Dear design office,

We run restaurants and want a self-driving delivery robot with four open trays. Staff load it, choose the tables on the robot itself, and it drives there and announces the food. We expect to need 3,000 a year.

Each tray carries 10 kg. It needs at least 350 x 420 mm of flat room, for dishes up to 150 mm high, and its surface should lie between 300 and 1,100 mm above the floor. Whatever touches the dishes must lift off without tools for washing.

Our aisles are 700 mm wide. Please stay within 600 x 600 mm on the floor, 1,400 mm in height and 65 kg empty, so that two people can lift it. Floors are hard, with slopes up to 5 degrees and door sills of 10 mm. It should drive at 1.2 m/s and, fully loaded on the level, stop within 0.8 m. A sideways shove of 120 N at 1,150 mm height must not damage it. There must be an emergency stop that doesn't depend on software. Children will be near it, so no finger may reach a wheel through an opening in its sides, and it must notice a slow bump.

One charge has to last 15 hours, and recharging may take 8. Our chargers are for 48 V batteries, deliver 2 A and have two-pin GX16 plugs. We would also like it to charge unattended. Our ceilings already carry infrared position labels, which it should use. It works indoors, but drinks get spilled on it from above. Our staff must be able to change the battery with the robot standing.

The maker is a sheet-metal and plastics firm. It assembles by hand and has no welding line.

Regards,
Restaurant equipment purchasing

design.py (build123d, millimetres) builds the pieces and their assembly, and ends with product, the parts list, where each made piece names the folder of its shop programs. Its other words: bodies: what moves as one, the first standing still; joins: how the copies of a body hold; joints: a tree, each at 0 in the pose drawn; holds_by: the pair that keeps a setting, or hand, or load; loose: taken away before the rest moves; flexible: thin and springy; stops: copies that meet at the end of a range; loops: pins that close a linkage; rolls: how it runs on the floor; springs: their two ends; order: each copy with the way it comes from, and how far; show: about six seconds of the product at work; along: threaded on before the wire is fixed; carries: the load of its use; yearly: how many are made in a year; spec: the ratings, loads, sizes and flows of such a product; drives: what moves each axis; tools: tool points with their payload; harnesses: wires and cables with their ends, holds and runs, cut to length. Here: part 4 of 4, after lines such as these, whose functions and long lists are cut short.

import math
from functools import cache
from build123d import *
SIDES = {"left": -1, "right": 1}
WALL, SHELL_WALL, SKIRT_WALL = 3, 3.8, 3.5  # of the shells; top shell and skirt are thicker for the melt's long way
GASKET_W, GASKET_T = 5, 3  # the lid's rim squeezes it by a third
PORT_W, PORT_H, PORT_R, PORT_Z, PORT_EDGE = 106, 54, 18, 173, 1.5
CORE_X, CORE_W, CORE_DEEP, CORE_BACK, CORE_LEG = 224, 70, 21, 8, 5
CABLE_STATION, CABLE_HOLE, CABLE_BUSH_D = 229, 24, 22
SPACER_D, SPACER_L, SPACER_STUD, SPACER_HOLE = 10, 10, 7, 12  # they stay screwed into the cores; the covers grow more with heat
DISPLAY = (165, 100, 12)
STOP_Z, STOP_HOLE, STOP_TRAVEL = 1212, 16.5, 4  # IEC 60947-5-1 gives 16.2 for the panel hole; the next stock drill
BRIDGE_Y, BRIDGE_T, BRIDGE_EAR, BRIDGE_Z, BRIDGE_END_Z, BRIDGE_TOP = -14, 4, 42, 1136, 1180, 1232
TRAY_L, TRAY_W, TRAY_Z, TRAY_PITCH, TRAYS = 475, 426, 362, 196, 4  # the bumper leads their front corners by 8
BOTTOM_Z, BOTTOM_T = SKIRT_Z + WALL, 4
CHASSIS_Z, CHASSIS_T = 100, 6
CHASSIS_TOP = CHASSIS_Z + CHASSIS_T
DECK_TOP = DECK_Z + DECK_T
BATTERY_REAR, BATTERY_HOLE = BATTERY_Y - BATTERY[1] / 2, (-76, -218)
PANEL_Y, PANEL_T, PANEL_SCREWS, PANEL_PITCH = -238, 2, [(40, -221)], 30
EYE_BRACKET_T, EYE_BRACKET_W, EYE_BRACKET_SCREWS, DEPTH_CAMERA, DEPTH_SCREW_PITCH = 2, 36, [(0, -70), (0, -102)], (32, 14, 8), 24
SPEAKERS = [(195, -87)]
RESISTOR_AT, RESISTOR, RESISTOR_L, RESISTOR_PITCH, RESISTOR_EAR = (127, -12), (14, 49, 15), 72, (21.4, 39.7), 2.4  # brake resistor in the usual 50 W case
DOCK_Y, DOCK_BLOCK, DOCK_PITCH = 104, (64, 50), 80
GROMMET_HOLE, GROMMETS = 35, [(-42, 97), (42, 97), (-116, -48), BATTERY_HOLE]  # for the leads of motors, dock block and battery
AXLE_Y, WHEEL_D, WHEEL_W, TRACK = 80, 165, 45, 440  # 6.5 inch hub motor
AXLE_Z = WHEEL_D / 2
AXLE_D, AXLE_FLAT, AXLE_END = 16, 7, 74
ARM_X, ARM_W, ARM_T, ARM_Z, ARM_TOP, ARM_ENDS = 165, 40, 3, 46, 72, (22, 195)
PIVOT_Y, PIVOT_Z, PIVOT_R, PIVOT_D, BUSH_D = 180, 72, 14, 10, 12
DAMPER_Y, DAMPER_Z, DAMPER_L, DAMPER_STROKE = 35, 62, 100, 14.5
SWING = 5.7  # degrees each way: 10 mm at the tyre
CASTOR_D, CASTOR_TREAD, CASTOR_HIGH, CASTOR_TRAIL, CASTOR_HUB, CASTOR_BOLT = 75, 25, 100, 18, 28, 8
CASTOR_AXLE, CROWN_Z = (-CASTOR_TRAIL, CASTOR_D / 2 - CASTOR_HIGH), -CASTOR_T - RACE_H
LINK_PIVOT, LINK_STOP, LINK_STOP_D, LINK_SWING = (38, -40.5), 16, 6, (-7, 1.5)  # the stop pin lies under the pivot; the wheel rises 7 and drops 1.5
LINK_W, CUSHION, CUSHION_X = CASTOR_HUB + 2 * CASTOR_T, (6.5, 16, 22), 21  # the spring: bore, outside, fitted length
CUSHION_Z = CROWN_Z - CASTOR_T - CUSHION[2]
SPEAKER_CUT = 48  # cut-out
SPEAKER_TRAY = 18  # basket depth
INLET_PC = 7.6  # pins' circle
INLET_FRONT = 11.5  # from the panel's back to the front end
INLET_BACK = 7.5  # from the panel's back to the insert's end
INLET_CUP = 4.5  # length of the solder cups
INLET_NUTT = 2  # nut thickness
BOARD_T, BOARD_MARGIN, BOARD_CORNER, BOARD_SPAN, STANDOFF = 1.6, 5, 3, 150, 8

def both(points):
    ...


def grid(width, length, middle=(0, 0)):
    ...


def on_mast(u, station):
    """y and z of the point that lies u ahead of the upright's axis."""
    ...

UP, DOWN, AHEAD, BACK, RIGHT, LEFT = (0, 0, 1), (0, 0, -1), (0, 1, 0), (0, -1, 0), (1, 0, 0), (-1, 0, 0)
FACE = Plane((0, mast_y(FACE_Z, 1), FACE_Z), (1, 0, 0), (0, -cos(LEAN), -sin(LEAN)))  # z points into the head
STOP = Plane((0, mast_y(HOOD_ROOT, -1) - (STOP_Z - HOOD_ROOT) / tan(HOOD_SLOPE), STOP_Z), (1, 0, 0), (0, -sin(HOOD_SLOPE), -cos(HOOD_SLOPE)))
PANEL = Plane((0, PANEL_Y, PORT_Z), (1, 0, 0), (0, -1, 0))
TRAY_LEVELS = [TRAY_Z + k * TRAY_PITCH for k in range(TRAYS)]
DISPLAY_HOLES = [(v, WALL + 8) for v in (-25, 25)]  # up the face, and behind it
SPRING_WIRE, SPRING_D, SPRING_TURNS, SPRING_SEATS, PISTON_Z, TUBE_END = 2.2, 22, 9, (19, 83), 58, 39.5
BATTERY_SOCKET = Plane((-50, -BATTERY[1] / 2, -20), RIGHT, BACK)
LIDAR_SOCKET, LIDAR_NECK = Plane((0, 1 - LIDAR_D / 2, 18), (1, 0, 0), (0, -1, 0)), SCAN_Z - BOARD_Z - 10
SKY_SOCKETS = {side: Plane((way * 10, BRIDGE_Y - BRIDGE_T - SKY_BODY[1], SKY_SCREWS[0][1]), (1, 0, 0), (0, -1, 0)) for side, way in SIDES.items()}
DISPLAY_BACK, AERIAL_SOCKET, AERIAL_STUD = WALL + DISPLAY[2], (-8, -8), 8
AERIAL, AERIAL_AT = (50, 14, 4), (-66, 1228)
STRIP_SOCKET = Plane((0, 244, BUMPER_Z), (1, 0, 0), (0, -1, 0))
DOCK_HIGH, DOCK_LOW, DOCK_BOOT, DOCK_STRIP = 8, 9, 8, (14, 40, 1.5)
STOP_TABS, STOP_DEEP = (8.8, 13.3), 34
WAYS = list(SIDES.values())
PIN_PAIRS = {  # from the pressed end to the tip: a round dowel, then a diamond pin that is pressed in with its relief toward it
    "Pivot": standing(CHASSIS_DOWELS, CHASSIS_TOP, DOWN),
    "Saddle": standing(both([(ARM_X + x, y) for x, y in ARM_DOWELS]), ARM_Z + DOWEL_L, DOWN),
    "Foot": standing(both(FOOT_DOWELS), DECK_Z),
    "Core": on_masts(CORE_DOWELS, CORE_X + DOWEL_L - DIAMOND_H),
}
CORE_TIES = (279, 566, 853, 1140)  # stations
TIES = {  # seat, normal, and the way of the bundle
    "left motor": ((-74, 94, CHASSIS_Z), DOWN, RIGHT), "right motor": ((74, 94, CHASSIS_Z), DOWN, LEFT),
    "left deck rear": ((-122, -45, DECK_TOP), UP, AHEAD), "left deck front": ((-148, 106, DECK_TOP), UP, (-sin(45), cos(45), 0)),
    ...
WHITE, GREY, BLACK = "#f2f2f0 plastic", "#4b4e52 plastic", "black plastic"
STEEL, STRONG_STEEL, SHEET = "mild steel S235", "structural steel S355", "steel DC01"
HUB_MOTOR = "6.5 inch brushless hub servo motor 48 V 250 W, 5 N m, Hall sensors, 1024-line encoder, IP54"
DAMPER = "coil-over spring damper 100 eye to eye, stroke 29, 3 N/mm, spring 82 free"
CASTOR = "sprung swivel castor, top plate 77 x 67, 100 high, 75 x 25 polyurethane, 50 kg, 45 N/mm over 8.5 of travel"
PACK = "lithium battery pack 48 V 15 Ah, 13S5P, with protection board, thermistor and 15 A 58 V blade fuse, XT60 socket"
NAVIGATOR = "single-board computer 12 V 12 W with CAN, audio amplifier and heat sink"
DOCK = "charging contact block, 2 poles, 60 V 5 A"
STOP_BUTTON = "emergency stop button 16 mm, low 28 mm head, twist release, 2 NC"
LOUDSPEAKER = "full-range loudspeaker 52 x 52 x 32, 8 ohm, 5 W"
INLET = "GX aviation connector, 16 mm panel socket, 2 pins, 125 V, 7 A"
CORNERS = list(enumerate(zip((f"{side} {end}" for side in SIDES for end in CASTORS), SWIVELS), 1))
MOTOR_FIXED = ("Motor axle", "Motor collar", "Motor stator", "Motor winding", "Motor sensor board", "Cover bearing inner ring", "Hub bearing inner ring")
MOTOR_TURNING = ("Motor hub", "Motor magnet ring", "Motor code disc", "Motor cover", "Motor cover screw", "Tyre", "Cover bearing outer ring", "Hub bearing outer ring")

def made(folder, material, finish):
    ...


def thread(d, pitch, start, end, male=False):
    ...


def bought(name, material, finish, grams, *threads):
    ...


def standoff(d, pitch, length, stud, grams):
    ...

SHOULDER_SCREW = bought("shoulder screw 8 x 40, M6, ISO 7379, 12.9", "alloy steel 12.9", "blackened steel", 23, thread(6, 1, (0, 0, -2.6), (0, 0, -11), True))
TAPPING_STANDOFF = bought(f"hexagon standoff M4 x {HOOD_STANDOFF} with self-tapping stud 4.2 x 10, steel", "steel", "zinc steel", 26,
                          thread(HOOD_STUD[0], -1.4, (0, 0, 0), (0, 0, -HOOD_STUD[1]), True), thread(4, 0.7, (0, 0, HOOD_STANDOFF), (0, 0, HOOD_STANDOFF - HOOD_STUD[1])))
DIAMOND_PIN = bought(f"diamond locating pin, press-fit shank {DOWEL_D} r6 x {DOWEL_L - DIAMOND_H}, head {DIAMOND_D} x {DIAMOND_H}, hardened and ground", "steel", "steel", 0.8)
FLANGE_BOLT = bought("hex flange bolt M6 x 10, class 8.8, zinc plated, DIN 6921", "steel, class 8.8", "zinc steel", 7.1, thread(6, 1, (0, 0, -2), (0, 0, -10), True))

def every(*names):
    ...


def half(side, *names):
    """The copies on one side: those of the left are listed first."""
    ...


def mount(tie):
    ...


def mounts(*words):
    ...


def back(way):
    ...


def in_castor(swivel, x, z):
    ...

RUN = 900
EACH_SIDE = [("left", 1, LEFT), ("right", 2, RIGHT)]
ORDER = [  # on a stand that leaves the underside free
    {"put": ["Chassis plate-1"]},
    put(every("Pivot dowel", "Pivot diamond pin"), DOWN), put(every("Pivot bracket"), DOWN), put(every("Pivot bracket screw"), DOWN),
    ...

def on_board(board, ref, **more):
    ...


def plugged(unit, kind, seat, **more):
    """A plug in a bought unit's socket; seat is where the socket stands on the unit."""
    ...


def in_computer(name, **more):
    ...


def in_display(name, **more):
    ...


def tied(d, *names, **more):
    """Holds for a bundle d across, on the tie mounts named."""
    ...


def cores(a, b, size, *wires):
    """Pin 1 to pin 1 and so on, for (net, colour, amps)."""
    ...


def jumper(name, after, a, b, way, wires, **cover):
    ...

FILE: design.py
def motor_harness(side, n, way, phases, sensors):
    m, tie = side[0].upper(), f"{side} motor"
    signals = [("+5V", "red"), ("GND", "black"), *zip([m + s for s in ("HA", "HB", "HC", "A", "B")], ("yellow", "green", "blue", "white", "grey"))]
    return {
        "name": f"{side.title()} motor", "after": "Board screw-1",
        "ends": {"motor": {"on": f"Motor axle-{n}", "by": "lead", "at": (way * (TRACK / 2 - AXLE_END), AXLE_Y, AXLE_Z), "out": (-way, 0, 0), "pitch": 0.5},
                 "phases": on_board("Driver", phases, keyed="by its reach"), "sensors": on_board("Driver", sensors, keyed="by its reach")},
        "holds": tied(6.4, tie) | {"fork": {"at": (way * 48, 76, 142), "along": BACK}},
        "runs": [{"via": ["motor", 84, (way * 110, 86, 86), tie, 90, (way * 46, 98, 104), (way * 44, 98, 128), "fork"], "cover": "sleeve"}, ["fork", 41, "phases"], ["fork", 50, "sensors"]],
        "wires": cores("motor", "phases", "AWG18 silicone", (m + "U", "yellow", 6.5), (m + "V", "green", 6.5), (m + "W", "blue", 6.5))
        + [[net, f"motor.{k + 3}", f"sensors.{k}", f"AWG26 flex {colour}", 0.1] for k, (net, colour) in enumerate(signals, 1)],
    }


def up_the_core(side, way):
    """From the deck's front tie through the foot bracket, and up the channel."""
    y, z = on_mast(0, CABLE_STATION)
    run = [f"{side} deck front", 148, (way * 172, y - 3, DECK_TOP + 11), (way * 198, y, z - 16), (way * CORE_X, y, z), (way * (CORE_X + 17), *on_mast(0, CABLE_STATION + 22)), f"{side} core 1"]
    for k, (low, high) in enumerate(zip(CORE_TIES, CORE_TIES[1:]), 2):
        run += [high - low + 1, f"{side} core {k}"]
    return run


def core_ties(side):
    return [f"{side} deck front", *(f"{side} core {k + 1}" for k in range(len(CORE_TIES)))]


# Wiring
# 48 V    battery with its own 15 A fuse, then the power board's 10 A fuse; two 80 V MOSFET switches in series, with a precharge resistor and diode, to both bridges, 8 A (Battery, Drive supply); a third, which the
#         main switch turns on with 1 mA, to the converters, 1 A (Main switch); charge, 2 A, with a fuse and a diode for each input (Inlet, Dock)
# 12 V    power board, 5 A: computer 1 A (Computer supply); display, label camera and stop loop 0.9 A (Head supply, Left upright)
# 5 V     power board, 3.5 A: lidar and depth cameras 1 A, through the computer (Sensors)
# Motors  one bridge of the driver board each, 6.5 A a phase at 5 N m and twice that for a moment at a sill; Hall sensors and encoder on its own 5 V (Left motor, Right motor)
# Brake   electrical, at 1.2 m/s2 in service: into the battery, or from 58 V into the brake resistor, 2.6 A (Brake resistor)
# Stop    one contact opens the first MOSFET switch; the other takes the bridges from the controller and brakes on the windings, held to 5.2 A by comparators (Stop button). Bumper and inertial board go to the driver
USB = (("+5V", "red", 0.3), ("D-", "white", 0.01), ("D+", "green", 0.01), ("GND", "black", 0.3))
HEAD_WIRES = (("HEAD", "red", 0.9), ("GND", "black", 0.9), ("LOOP", "yellow", 0.01), ("STOP", "blue", 0.01))
FOOT_PLUG = (TIES["left deck rear"][0][0], 12, DECK_TOP + 6)
STRIP_PLUG = (0, 190, CHASSIS_Z - 7)  # a hand reaches it through a castor's opening
STRIP_WIRES = cores("a", "b", "AWG26", ("BUMPER", "white", 0.01), ("GND", "black", 0.01))
EYE_ENDS = {f"{side} eye": plugged(f"Depth camera-{n}", "JST GH 4", Rot(180, 0, 0), after="@right camera") for side, n, _ in EACH_SIDE}
HARNESSES = [
    jumper("Battery", "Main switch-1", plugged("Battery-1", "XT60", BATTERY_SOCKET.location), on_board("Power", "J1"), [104, (*BATTERY_HOLE, CHASSIS_Z + 3), "battery", 78],
           cores("a", "b", "AWG14 silicone", ("GND", "black", 9), ("BAT", "red", 9)), cover="sleeve") | {"holds": tied(7, "battery")},
    jumper("Main switch", "Main switch-1", on_board("Power", "J2"),
           {"on": "Main switch-1", "by": "spade 4.8", "at": (PANEL_PITCH / 2, PANEL_Y + 14, PORT_Z), "out": AHEAD, "row": RIGHT, "pitch": 7}, [85],
           cores("a", "b", "AWG22", ("KEY", "orange", 0.01), ("GND", "black", 0.01))),
    jumper("Inlet", "Main switch-1", on_board("Power", "J3"),
           {"on": "Inlet pins-1", "by": "solder", "at": (-PANEL_PITCH / 2, PANEL_Y + PANEL_T + INLET_BACK + INLET_CUP, PORT_Z), "out": AHEAD, "row": RIGHT, "pitch": INLET_PC}, [65],
           [["INLET", "a.1", "b.1", "AWG20 red", 2], ["GND", "a.3", "b.2", "AWG20 black", 2]]),
    jumper("Dock", "Dock screw-1", on_board("Power", "J4", after="@skirt"), {"on": "Dock block-1", "by": "lead", "at": (0, DOCK_Y, BOTTOM_Z + BOTTOM_T + DOCK_HIGH + DOCK_BOOT), "out": UP},
           [178, (-104, -80, 146), (*GROMMETS[2], CHASSIS_Z), "dock rear", 130, "dock front", 100],
           [["DOCK", "a.1", "b.1", "AWG20 red", 2], ["GND", "a.4", "b.2", "AWG20 black", 2]], cover="sleeve") | {"holds": tied(4, "dock front", "dock rear")},
    {"name": "Brake resistor", "after": "Board screw-1",
     "ends": {"driver": on_board("Driver", "J10"), **{end: {"on": "Brake resistor-1", "by": "solder", "at": (RESISTOR_AT[0], RESISTOR_AT[1] + way * RESISTOR_L / 2, CHASSIS_TOP + RESISTOR[2] / 2), "out": UP}
                                                      for end, way in (("rear", -1), ("front", 1))}},
     "runs": [["driver", 75, "rear"], ["driver", 95, "front"]],
     "wires": [["VM", "driver.1", "rear.1", "AWG20 silicone red", 2.6], ["DUMP", "driver.2", "front.1", "AWG20 silicone white", 2.6]]},
    jumper("Drive supply", "Board screw-1", on_board("Power", "J5"), on_board("Driver", "J1"), [120], cores("a", "b", "AWG16 silicone", ("GND", "black", 8), ("VM", "red", 8))),
    jumper("Driver link", "Board screw-1", on_board("Power", "J6"), on_board("Driver", "J2"), [125],
           cores("a", "b", "AWG24", ("LOGIC", "red", 0.1), ("GND", "black", 0.1), ("STOP", "blue", 0.01), ("CHARGING", "white", 0.01), ("DRIVE_ON", "yellow", 0.01))),
    jumper("Computer supply", "Board screw-1", on_board("Power", "J7"), in_computer("power"), [95], cores("a", "b", "AWG22", ("+12V", "yellow", 1), ("GND", "black", 2), ("+5V", "red", 1))),
    jumper("CAN", "Board screw-1", on_board("Driver", "J3"), in_computer("can"), [125], cores("a", "b", "AWG26", ("CANH", "yellow", 0.05), ("CANL", "green", 0.05), ("GND", "black", 0.05)), cover="twisted"),
    jumper("Inertial", "Board screw-1", on_board("Driver", "J8"), on_board("Inertial", "J1"), [65],
           cores("a", "b", "AWG26", ("+3V3", "red", 0.01), ("GND", "black", 0.01), ("SCL", "yellow", 0.01), ("SDA", "blue", 0.01))),
    motor_harness("left", 1, -1, "J4", "J5"),
    motor_harness("right", 2, 1, "J6", "J7"),
    jumper("Collision strip", "@skirt", {"on": "Collision strip-1", "by": "lead", "at": tuple(STRIP_SOCKET.origin), "out": BACK},
           {"by": "JST SM 2", "at": STRIP_PLUG, "out": AHEAD, "row": RIGHT, "mates": "Bumper.a"}, [85, (0, 220, 68)], STRIP_WIRES, cover="sleeve"),
    jumper("Bumper", "Board screw-1", {"by": "JST SM 2", "at": STRIP_PLUG, "out": BACK, "row": RIGHT, "mates": "Collision strip.b"}, on_board("Driver", "J9"),
           [28, "bumper", 150, (14, 108, 88), (35, 92, 103), (26, 66, 138)], STRIP_WIRES, cover="sleeve") | {"holds": tied(2.6, "bumper")},
    {"name": "Sensors", "after": "@right camera",
     "ends": {**EYE_ENDS, "lidar": plugged("Lidar-1", "JST XH 4", LIDAR_SOCKET.location), "scan": in_computer("lidar"),
              **{f"{side} view": in_computer(f"{side} eye", keyed="by a label") for side in SIDES}},
     "holds": tied(3, "eyes") | tied(4.2, "sensors front", "sensors rear"),
     "runs": [*[{"via": [f"{side} eye", 120, (way * 62, 186, 176), (way * 28, 174, 174), "eyes"], "cover": "twisted"} for side, way in SIDES.items()],
              {"via": ["eyes", 150, (30, 125, 168), (85, 125, 125), "sensors front", 142, "sensors rear"], "cover": "twisted"},
              {"via": ["lidar", 130, (25, 130, 130), (85, 120, 118), "sensors front"], "cover": "twisted"},
              *[{"via": ["sensors rear", length, end], "cover": "twisted"} for length, end in ((108, "scan"), (95, "left view"), (90, "right view"))]],
     "wires": cores("lidar", "scan", "AWG26", ("+5V", "red", 0.4), ("TX>RX", "yellow", 0.01), ("RX>TX", "green", 0.01), ("GND", "black", 0.4))
     + [wire for side in SIDES for wire in cores(f"{side} eye", f"{side} view", "AWG28", *USB)]},
    {"name": "Speakers", "after": "Board screw-1",
     "ends": {"sound": in_computer("sound"), **{side: {"on": f"Speaker terminals-{n}", "by": "solder", "at": (out[0] * (SPEAKERS[0][0] - SPEAKER_CUT / 2 + 1), SPEAKERS[0][1], CHASSIS_Z + SPEAKER_TRAY + 1.5),
                                                       "out": back(out), "row": AHEAD, "pitch": 6} for side, n, out in EACH_SIDE}},
     "holds": tied(2, "sound right", "sound left"),
     "runs": [{"via": ["sound", 62, "right"], "cover": "twisted"}, {"via": ["sound", 145, (115, -92, 118), "sound right", 147, "sound left", 50, "left"], "cover": "twisted"}],
     "wires": [[f"{side} {pole}", f"sound.{2 * n + k - 2}", f"{side}.{k}", f"AWG26 {colour}", 0.8] for side, n, _ in EACH_SIDE for k, (pole, colour) in enumerate((("plus", "red"), ("minus", "black")), 1)]},
    jumper("Head supply", "Deck screw-1", on_board("Power", "J8"), {"by": "JST SM 4", "at": FOOT_PLUG, "out": BACK, "row": RIGHT, "mates": "Left upright.a"}, [115, (-128, -92, 180), "left deck rear", 45],
           cores("a", "b", "AWG22", *HEAD_WIRES), cover="braid") | {"holds": tied(4.5, "left deck rear")},
    jumper("Left upright", mount("right core 1"), {"by": "JST SM 4", "at": FOOT_PLUG, "out": AHEAD, "row": RIGHT, "mates": "Head supply.b"}, on_board("Head", "J1", after="@bridge"),
           [93, *up_the_core("left", -1), 135, (-232, -44, 1194), (-208, -28, 1194), "bridge left", 80, (-166, -58, 1188)], cores("a", "b", "AWG22", *HEAD_WIRES), cover="braid") | {"holds": tied(4.5, *core_ties("left")) | tied(4.5, "bridge left", after="@bridge")},
    {"name": "Right upright", "after": mount("right core 1"),
     "ends": {"net": in_computer("net"), "usb": in_computer("usb"), "display": in_display("net", after="@bridge"),
              "camera": plugged("Label camera-1", "USB-C", SKY_SOCKETS["right"].location, after="@bridge")},
     "holds": tied(7, "right deck rear", *core_ties("right")) | tied(7, "bridge right", "bridge middle", after="@bridge"),
     "runs": [["net", 124, "right deck rear"], ["usb", 124, "right deck rear"], ["right deck rear", 146, *up_the_core("right", 1), 140, (232, -44, 1194), (208, -30, 1197), "bridge right", 96, "bridge middle"],
              ["bridge middle", 135, (62, -45, 1186), (55, -70, 1172), "display"], ["bridge middle", 150, (55, -60, 1204), (32, -106, 1216), "camera"]],
     "cables": [{"kind": "Cat6 slim patch cable", "d": 3.6, "from": "net", "to": "display"}, {"kind": "USB cable", "d": 3.4, "from": "usb", "to": "camera", "amps": 0.3}]},
    jumper("Display supply", "Head board screw-1", on_board("Head", "J2"), in_display("power"), [105], cores("a", "b", "AWG24", ("SCREEN", "red", 0.7), ("GND", "black", 0.7))),
    jumper("Lamp ring supply", "Head board screw-1", on_board("Head", "J3"), plugged("Label camera-1", "JST PH 2", SKY_SOCKETS["left"].location), [140],
           cores("a", "b", "AWG26", ("RING", "red", 0.2), ("GND", "black", 0.2))),
    jumper("Stop button", "@hood", on_board("Head", "J4"),
           {"on": "Stop button contacts-1", "by": "solder", "at": tuple(STOP.offset(-STOP_DEEP).origin), "out": AHEAD,
            "pins": {str(k): tuple(STOP.from_local_coords((*p, -STOP_DEEP))) for k, p in enumerate(grid(*STOP_TABS), 1)}}, [146, (-124, -110, 1210), "hood", 145, (-60, -160, 1230), (-20, -132, 1236)],
           cores("a", "b", "AWG26", ("HEAD", "red", 0.01), ("LOOP", "yellow", 0.01), ("GND", "black", 0.01), ("STOP", "blue", 0.01)), cover="sleeve") | {"holds": tied(2.9, "hood")},
    {"name": "Aerial", "after": "Head board screw-1",
     "ends": {"aerial": {"on": "Aerial-1", "by": "lead", "at": (AERIAL_AT[0], BRIDGE_Y - BRIDGE_T - AERIAL[2], AERIAL_AT[1]), "out": BACK},
              "radio": {"on": "Display-1", "by": "SMA", "at": tuple(FACE.from_local_coords((*AERIAL_SOCKET, DISPLAY_BACK + AERIAL_STUD))), "out": tuple(FACE.z_dir)}},
     "runs": [["aerial", 115, "radio"]], "cables": [{"kind": "coax", "d": 1.4, "from": "aerial", "to": "radio"}]},
]

product = {
    "name": "Four-tray restaurant delivery robot",
    "yearly": 3000,
    "pieces": {  # machine screws and studs come with a nylon locking patch, DIN 267-28
        "Top shell": made("top_shell", "ABS", WHITE),
        "Deck lid": made("deck_lid", "ABS", WHITE),
        "Rear skirt": made("rear_skirt", "ABS", GREY),
        "Front skirt": made("front_skirt", "ABS", GREY),
        "Left wheel disc": made("left_disc", "ABS", WHITE),
        "Right wheel disc": made("right_disc", "ABS", WHITE),
        "Port cover": made("port_cover", "ABS", "#62656a plastic"),
        "Bumper": made("bumper", "rubber EPDM", "black rubber"),
        "Inner cover": made("inner_cover", "ABS", WHITE),
        "Outer cover": made("outer_cover", "ABS", WHITE),
        "Head front shell": made("head_front", "ABS", WHITE),
        "Head rear shell": made("head_rear", "ABS", WHITE),
        "Face panel": made("face_panel", "PC", BLACK),
        "Deck window": made("deck_window", "PC", BLACK),
        "Sky window": made("sky_window", "acrylic", BLACK),
        "Lens collar": made("lens_collar", "foam", "black foam"),
        "Tray": made("tray", "ABS", BLACK),
        "Tray pad": made("tray_pad", "silicone", "black rubber"),
        "Tray carrier": made("carrier", STRONG_STEEL, "black paint"),
        "Chassis plate": made("chassis_plate", STEEL, "black paint"),
        "Bottom plate": made("bottom_plate", STEEL, "black paint"),
        "Support deck": made("support_deck", STRONG_STEEL, "black paint"),
        "Post": made("post", "free-cutting steel 11SMnPb30", "zinc steel"),
        "Left foot bracket": made("left_foot", STEEL, "zinc steel"),
        "Right foot bracket": made("right_foot", STEEL, "zinc steel"),
        "Upright core": made("core", "aluminium 6063-T6", "aluminium"),
        "Head bridge": made("bridge", "aluminium 5052-H32", "aluminium"),
        "Display bracket": made("display_bracket", SHEET, "zinc steel"),
        "Battery box": made("battery_box", SHEET, "zinc steel"),
        "Battery strap": made("battery_strap", SHEET, "zinc steel"),
        "Battery pad": made("battery_pad", "foam", "black foam"),
        "Port panel": made("port_panel", SHEET, "zinc steel"),
        "Camera bracket": made("camera_bracket", SHEET, "zinc steel"),
        "Left wheel guard": made("left_guard", SHEET, "black paint"),
        "Right wheel guard": made("right_guard", SHEET, "black paint"),
        "Swing arm": made("swing_arm", STRONG_STEEL, "zinc steel"),
        "Pivot bracket": made("pivot_bracket", STRONG_STEEL, "zinc steel"),
        "Damper bracket": made("damper_bracket", STEEL, "zinc steel"),
        "Pivot pin": made("pivot_pin", "stainless steel 303", "stainless steel"),
        "Axle saddle": made("axle_saddle", "aluminium 6061-T6", "aluminium"),
        "Clamp plate": made("clamp_plate", STRONG_STEEL, "zinc steel"),
        "Driver board": made("driver_board", "FR4", "green"),
        "Power board": made("power_board", "FR4", "green"),
        "Inertial board": made("inertial_board", "FR4", "green"),
        "Head board": made("head_board", "FR4", "green"),
        "Motor axle": bought(HUB_MOTOR, "steel", "steel", 150),
        "Motor collar": bought(HUB_MOTOR, "steel", "zinc steel", 12),
        "Motor stator": bought(HUB_MOTOR, "electrical steel", "steel", 720),
        "Motor winding": bought(HUB_MOTOR, "copper", "copper", 400),
        "Motor sensor board": bought(HUB_MOTOR, "FR4", "green", 15),
        "Motor code disc": bought(HUB_MOTOR, "stainless steel", "stainless steel", 10),
        "Motor magnet ring": bought(HUB_MOTOR, "steel", "nickel", 340),
        "Motor hub": bought(HUB_MOTOR, "aluminium", "aluminium", 480),
        "Motor cover": bought(HUB_MOTOR, "aluminium", "aluminium", 130),
        "Tyre": bought(HUB_MOTOR, "rubber", "black rubber", 420),
        "Cover bearing inner ring": bought(HUB_MOTOR, "bearing steel", "steel", 12),
        "Cover bearing outer ring": bought(HUB_MOTOR, "bearing steel", "steel", 27),
        "Hub bearing inner ring": bought(HUB_MOTOR, "bearing steel", "steel", 7),
        "Hub bearing outer ring": bought(HUB_MOTOR, "bearing steel", "steel", 15),
        "Motor cover screw": bought(HUB_MOTOR, "steel", "zinc steel", 0.8),
        "Damper body": bought(DAMPER, "steel", "black paint", 75),
        "Damper rod": bought(DAMPER, "steel", "chrome", 55),
        "Damper buffer": bought(DAMPER, "rubber", "black rubber", 2),
        "Damper spring": bought(DAMPER, "spring steel", "red paint", 18),
        "Castor plate": bought(CASTOR, "zinc steel", "zinc steel", 153),
        "Castor fork": bought(CASTOR, "zinc steel", "zinc steel", 194),
        "Castor link": bought(CASTOR, "zinc steel", "zinc steel", 115),
        "Castor spring": bought(CASTOR, "rubber", "red rubber", 4),  # polyurethane of 90 Shore A, 22.5 free
        "Castor wheel": bought(CASTOR, "rubber", "grey", 87),  # a polyurethane tread on a plastic hub
        "Brake resistor": bought("aluminium-housed wirewound resistor 22 ohm, HS50", "aluminium", "aluminium", 30),
        "Battery": bought(PACK, "ABS", "blue plastic", 4600),
        "Battery fuse": bought(PACK, "PA6", "#3f8fd8 plastic", 0.6),
        "Computer": bought(NAVIGATOR, "FR4", "green", 130),
        "Computer heat sink": bought(NAVIGATOR, "aluminium", "black paint", 85),
        "Lidar": bought("2D lidar scanner 5 V 2 W, UART", "PC", "black plastic", 190),
        "Depth camera": bought("depth camera module 100 degrees, 5 V 1.5 W, USB, 0.1 to 1.5 m", "aluminium", "black paint", 9, *[thread(3, 0.5, (x, 0, 0), (x, 0, 6)) for x, _ in both([(DEPTH_SCREW_PITCH / 2, 0)])]),
        "Label camera": bought("infrared ceiling label camera 120 degrees, USB, with lamp ring 12 V 2 W", "aluminium", "black paint", 80),
        "Display": bought("7 inch touch screen 1024 x 600 with Android computer, 12 V 8 W", "glass", "#1b2438 plastic", 380,
                          *[thread(3, 0.5, (way * DISPLAY[0] / 2, *p), (way * (DISPLAY[0] / 2 - 6), *p)) for way in WAYS for p in DISPLAY_HOLES]),
        "Aerial": bought("self-adhesive on-metal aerial 2.4 GHz with lead", "ABS", "black plastic", 5),
        "Collision strip": bought("self-adhesive ribbon switch 12 x 3, normally open, with 8k2 end resistor and lead", "rubber", "yellow rubber", 30),
        "Dock block": bought(DOCK, "PA6", "black plastic", 55),
        "Dock contacts": bought(DOCK, "copper", "nickel", 12),
        "Speaker frame": bought(LOUDSPEAKER, "zinc steel", "zinc steel", 67),
        "Speaker magnet": bought(LOUDSPEAKER, "hard ferrite", "black ferrite", 37),
        "Speaker cone": bought(LOUDSPEAKER, "paper", "black paper", 1.4) | {"flexible": True},
        "Speaker terminals": bought(LOUDSPEAKER, "tinned brass on fibre board", "tin", 0.4),
        "Stop button body": bought(STOP_BUTTON, "PA6", "black plastic", 5, thread(16, 1, (0, 0, -9.5), (0, 0, -0.5), True)),
        "Stop button head": bought(STOP_BUTTON, "PA6", "#b3202c plastic", 5),
        "Stop button nut": bought(STOP_BUTTON, "PA6", "grey plastic", 1.5, thread(16, 1, (0, 0, 0), (0, 0, 4))),
        "Stop button contacts": bought(STOP_BUTTON, "PA6", "grey plastic", 5),
        "Inlet shell": bought(INLET, "zinc alloy, nickel plated", "nickel", 9.6, thread(16, 1, (0, 0, 0), (0, 0, INLET_FRONT), True)),
        "Inlet insert": bought(INLET, "phenolic", "black plastic", 1.2),
        "Inlet pins": bought(INLET, "brass, silver plated", "brass", 0.91),
        "Inlet nut": bought(INLET, "brass, nickel plated", "nickel", 1.4, thread(16, 1, (0, 0, PANEL_T), (0, 0, PANEL_T + INLET_NUTT))),
        "Main switch": bought("rectangular rocker switch 21 x 15, cut-out 19.2 x 13, 1-pole, 10 A", "pa66", "black plastic", 4),
        "Grommet": bought("rubber grommet for a 35 mm hole, 35 x 28, 6 mm panel", "rubber", "black rubber", 6.5),
        "Tie mount": bought("self-adhesive cable tie mount 19 x 19", "PA6", "white plastic", 0.6),
        "Lid gasket": bought(f"self-adhesive closed-cell EPDM foam tape {GASKET_W} x {GASKET_T}", "foam", "grey foam", 3),
        "Hole plug": bought("nylon blanking screw M5 x 6, head 14", "PA6", "#f2f2f0 plastic", 0.4, thread(5, 0.8, (0, 0, 0), (0, 0, -6), True)),
        "Cable bush": bought("nylon snap bushing 22, bore 19, 14 long, panel 6", "PA6", "black plastic", 2),
        "Pivot bush": bought("flanged plain bush 10 x 12 x 7, flange 18, plastic", "filled pa6 with solid lubricant", "dark grey plastic", 0.56),
        "Carrier spacer": bought(f"male-female round standoff M5 x {SPACER_L} + {SPACER_STUD}, outside {SPACER_D}, steel", "steel", "zinc steel", 6,
                                 thread(5, 0.8, (0, 0, 0), (0, 0, -SPACER_STUD), True), thread(5, 0.8, (0, 0, SPACER_L), (0, 0, SPACER_L - SPACER_STUD))),
        "Hanger": standoff(6, 1, 65, 10, 44),
        "Board standoff": standoff(3, 0.5, STANDOFF, 6, 1.8),
        "Head board standoff": standoff(3, 0.5, STANDOFF, 6, 1.8),
        "Hood standoff": TAPPING_STANDOFF,
        "Lower eye screw": SHOULDER_SCREW,
        "Upper eye screw": SHOULDER_SCREW,
        "Lower eye nut": {"bought": "ISO7040 M6"},
        "Upper eye nut": {"bought": "ISO7040 M6"},
        "Pivot clip": {"bought": "DIN6799 8"},
        "Axle clip": {"bought": "DIN6799 12"},
        "Magnet": {"bought": "MAGNET 8x3"},
        **{f"{name} dowel": {"bought": "ISO2338 4x10"} for name in PIN_PAIRS},
        **{f"{name} diamond pin": DIAMOND_PIN for name in PIN_PAIRS},
        "Strap nut": {"bought": "CLINCH M4"},
        "Service nut": {"bought": "CLINCH M4"},
        "Post screw": {"bought": "ISO7380 M6x20"},
        "Deck screw": {"bought": "ISO7380 M6x16"},
        "Hanger screw": {"bought": "ISO7380 M6x12"},
        "Foot screw": {"bought": "ISO7380 M6x12"},
        "Core screw": {"bought": "ISO7380 M6x14"},
        "Bridge screw": {"bought": "ISO7380 M5x12"},
        "Clamp screw": {"bought": "ISO4762 M6x50"},
        "Pivot bracket screw": {"bought": "ISO7380 M6x10"},
        "Damper bracket screw": {"bought": "ISO7380 M6x10"},
        "Castor screw": FLANGE_BOLT,
        "Strap screw": {"bought": "ISO7045 M4x8"},
        "Service screw": {"bought": "ISO7045 M4x8"},
        "Resistor screw": {"bought": "ISO7045 M3x8"},
        "Guard screw": {"bought": "ISO7045 M4x8"},
        "Battery box screw": {"bought": "ISO7380 M5x8"},
        "Board screw": {"bought": "ISO7045 M3x6"},
        "Speaker screw": {"bought": "ISO7045 M3x6"},
        "Port panel screw": {"bought": "ISO7045 M4x8"},
        "Camera bracket screw": {"bought": "ISO7045 M4x8"},
        "Depth camera screw": {"bought": "ISO7045 M3x6"},
        "Dock screw": {"bought": "ISO7045 M4x8"},
        "Skirt screw": {"bought": "ISO7380 M4x8"},
        "Disc screw": {"bought": "TAPPING 2.5x8"},
        "Top shell screw": {"bought": "ISO7380 M4x8"},
        "Cover screw": {"bought": "TAPPING 3.5x13"},
        "Carrier screw": {"bought": "ISO7380 M5x8"},
        "Display screw": {"bought": "ISO7045 M3x6"},
        "Display bracket screw": {"bought": "ISO7380 M4x6"},
        "Label camera screw": {"bought": "ISO7045 M3x8"},
        "Head board screw": {"bought": "ISO7045 M3x6"},
        "Hood screw": {"bought": "ISO7045 M4x10"},
        "Face screw": {"bought": "ISO7380 M4x8"},
    },
    "bodies": {
        "frame": ["Chassis plate-1"],
        **{f"{side} arm": half(side, "Swing arm", "Pivot bush", "Axle saddle", "Axle clip", "Saddle dowel", "Saddle diamond pin", "Clamp plate", "Clamp screw",
                               "Lower eye screw", "Lower eye nut", *MOTOR_FIXED) for side in SIDES},
        **{f"{side} wheel": half(side, *MOTOR_TURNING) for side in SIDES},
        **{f"{side} damper body": half(side, "Damper body", "Damper spring") for side in SIDES},
        **{f"{side} damper rod": half(side, "Damper rod", "Damper buffer") for side in SIDES},
        **{f"{corner} castor {parts[0]}": [f"Castor {part}-{n}" for part in parts] for n, (corner, _) in CORNERS for parts in (("fork", "spring"), ("link",), ("wheel",))},
        "stop button": ["Stop button head-1"],
        "port cover": every("Port cover", "Magnet"),
    },

    "joins": [
        *[[bush, f"Swing arm-{n}", "press"] for side, n, _ in EACH_SIDE for bush in half(side, "Pivot bush")],
        *[[copy, f"{on}-1", "press"] for name, on in (("Strap nut", "Battery box"), ("Service nut", "Port panel")) for copy in every(name)],
        *[[copy, f"{on}-1", "press"] for name, on in (("Pivot", "Chassis plate"), ("Foot", "Support deck")) for copy in every(f"{name} dowel", f"{name} diamond pin")],
        *[[copy, f"{on}-{n}", "press"] for name, on in (("Saddle", "Axle saddle"), ("Core", "Upright core")) for side, n, _ in EACH_SIDE for copy in half(side, f"{name} dowel", f"{name} diamond pin")],
        *[[window, "Top shell-1", "glue"] for window in every("Deck window")],
        *[[magnet, "Port cover-1", "glue"] for magnet in every("Magnet")],
        *[[grommet, "Chassis plate-1", "snap"] for grommet in every("Grommet")],
        *[[f"Cable bush-{n}", f"{side.title()} foot bracket-1", "snap"] for side, n, _ in EACH_SIDE],
        *[[f"Tray-{k}", f"Tray carrier-{k}", "rests"] for k in range(1, TRAYS + 1)],
        *[[f"Tray pad-{k}", f"Tray-{k}", "rests"] for k in range(1, TRAYS + 1)],
        *[[tie, on, "glue"] for on, words in (("Chassis plate-1", ("motor", "sensors", "sound", "bumper")), ("Support deck-1", ("deck", "eyes")), ("Head bridge-1", ("bridge",)),
                                              ("Upright core-1", ("left core",)), ("Upright core-2", ("right core",)), ("Head rear shell-1", ("hood",)), ("Bottom plate-1", ("dock",)),
                                              ("Port panel-1", ("battery",))) for tie in mounts(*words)],
        ["Face panel-1", "Head front shell-1", "glue"],  # adhesive tape
        ["Deck lid-1", "Top shell-1", "snap"], ["Lid gasket-1", "Top shell-1", "glue"], ["Lens collar-1", "Label camera-1", "glue"], ["Battery fuse-1", "Battery-1", "press"],
        ["Sky window-1", "Head front shell-1", "glue"], ["Aerial-1", "Head bridge-1", "glue"],
        ["Bumper-1", "Front skirt-1", "glue"], ["Collision strip-1", "Front skirt-1", "glue"], ["Battery pad-1", "Battery box-1", "glue"],
        ["Main switch-1", "Port panel-1", "snap"], ["Inlet insert-1", "Inlet shell-1", "crimp"], ["Computer heat sink-1", "Computer-1", "glue"],
        ["Dock contacts-1", "Dock block-1", "glue"],
    ],
    "joints": [
        *[joint for side, way in SIDES.items() for joint in (
            {"name": f"{side} suspension", "type": "hinge", "on": "frame", "moves": f"{side} arm", "at": (way * ARM_X, PIVOT_Y, PIVOT_Z), "axis": RIGHT, "range": (-SWING, SWING)},  # over 0 the tyre drops
            {"name": f"{side} wheel", "type": "hinge", "on": f"{side} arm", "moves": f"{side} wheel", "at": (way * TRACK / 2, AXLE_Y, AXLE_Z), "axis": LEFT},
            {"name": f"{side} damper eye", "type": "hinge", "on": "frame", "moves": f"{side} damper body", "at": (way * ARM_X, DAMPER_Y, DAMPER_Z + DAMPER_L), "axis": RIGHT},
            {"name": f"{side} damper", "type": "slide", "on": f"{side} damper body", "moves": f"{side} damper rod", "at": (way * ARM_X, DAMPER_Y, DAMPER_Z + PISTON_Z), "axis": UP})],
        *[joint for _, (corner, swivel) in CORNERS for joint in (
            {"name": f"{corner} swivel", "type": "hinge", "on": "frame", "moves": f"{corner} castor fork", "at": in_castor(swivel, 0, CROWN_Z), "axis": UP},
            {"name": f"{corner} link", "type": "hinge", "on": f"{corner} castor fork", "moves": f"{corner} castor link", "at": in_castor(swivel, *LINK_PIVOT), "axis": RIGHT, "range": LINK_SWING},  # it drops only where the floor does
            {"name": f"{corner} castor", "type": "hinge", "on": f"{corner} castor link", "moves": f"{corner} castor wheel", "at": in_castor(swivel, *CASTOR_AXLE), "axis": LEFT})],
        {"name": "stop", "type": "slide", "on": "frame", "moves": "stop button", "at": tuple(STOP.origin), "axis": tuple(-STOP.z_dir), "range": (0, STOP_TRAVEL), "holds_by": every("Stop button head", "Stop button body")},
        {"name": "port cover", "type": "slide", "on": "frame", "moves": "port cover", "at": tuple(PANEL.origin), "axis": BACK, "range": (0, 40), "loose": True, "holds_by": ["Magnet-1", "Port panel-1"]},
    ],
    "loops": [{"between": [f"{side} damper rod", f"{side} arm"], "at": (way * ARM_X, DAMPER_Y, DAMPER_Z), "axis": RIGHT} for side, way in SIDES.items()],
    "stops": [{"joint": f"{side} suspension", "at": at, "between": [f"{part}-{n}", f"Damper body-{n}"]} for side, n, _ in EACH_SIDE for at, part in ((SWING, "Damper rod"), (-SWING, "Damper buffer"))]
    + [{"joint": f"{corner} link", "at": at, "between": [f"Castor link-{n}", f"Castor fork-{n}"]} for n, (corner, _) in CORNERS for at in LINK_SWING],
    "springs": [{"copy": f"Damper spring-{n}", "from": [f"{side} damper rod", (out[0] * ARM_X, DAMPER_Y, DAMPER_Z + SPRING_SEATS[0])],
                 "to": [f"{side} damper body", (out[0] * ARM_X, DAMPER_Y, DAMPER_Z + SPRING_SEATS[1])]} for side, n, out in EACH_SIDE]  # 54 N as drawn
    + [{"copy": f"Castor spring-{n}", "from": [f"{corner} castor link", in_castor(swivel, CUSHION_X, CUSHION_Z)],
        "to": [f"{corner} castor fork", in_castor(swivel, CUSHION_X, CUSHION_Z + CUSHION[2])]} for n, (corner, swivel) in CORNERS],
    "drives": [{"joint": f"{side} wheel", "by": [f"Motor stator-{n}", f"Motor magnet ring-{n}"], "rated": 5, "peak": 10, "speed": 834} for side, n, _ in EACH_SIDE],  # 1.2 m/s
    "rolls": {"along": AHEAD, "wheels": [*[[f"{side} wheel", f"Tyre-{n}"] for side, n, _ in EACH_SIDE], *[[f"{corner} castor", f"Castor wheel-{n}"] for n, (corner, _) in CORNERS]]},
    "tools": [{"on": f"Tray-{k}", "at": (0, 0, z + WALL), "payload_kg": 10} for k, z in enumerate(TRAY_LEVELS, 1)],
    "carries": [{"on": [tray], "newtons": 98} for tray in every("Tray")],
    "harnesses": HARNESSES,
    "order": ORDER,
    "show": [
        {"move": {"roll": RUN}, "seconds": 2.2},
        {"move": {"roll": RUN - 2 * CASTOR_TRAIL, **{f"{corner} swivel": 180 for _, (corner, _) in CORNERS}}, "seconds": 1.2},
        {"move": {"roll": 0}, "seconds": 2.2},
        {"move": {"stop": STOP_TRAVEL}, "seconds": 0.4},
    ],
    "spec": {"size": [519, 531, 1256], "grams": 52000, "volts": 48, "watts": 38, "run_hours": 15, "loads": [
        {"on": "Head bridge-1", "newtons": 120, "way": RIGHT},  # the shove that would tip it, loaded
        *[{"joint": f"{side} wheel", "newton_metres": 10} for side in SIDES]]},
}
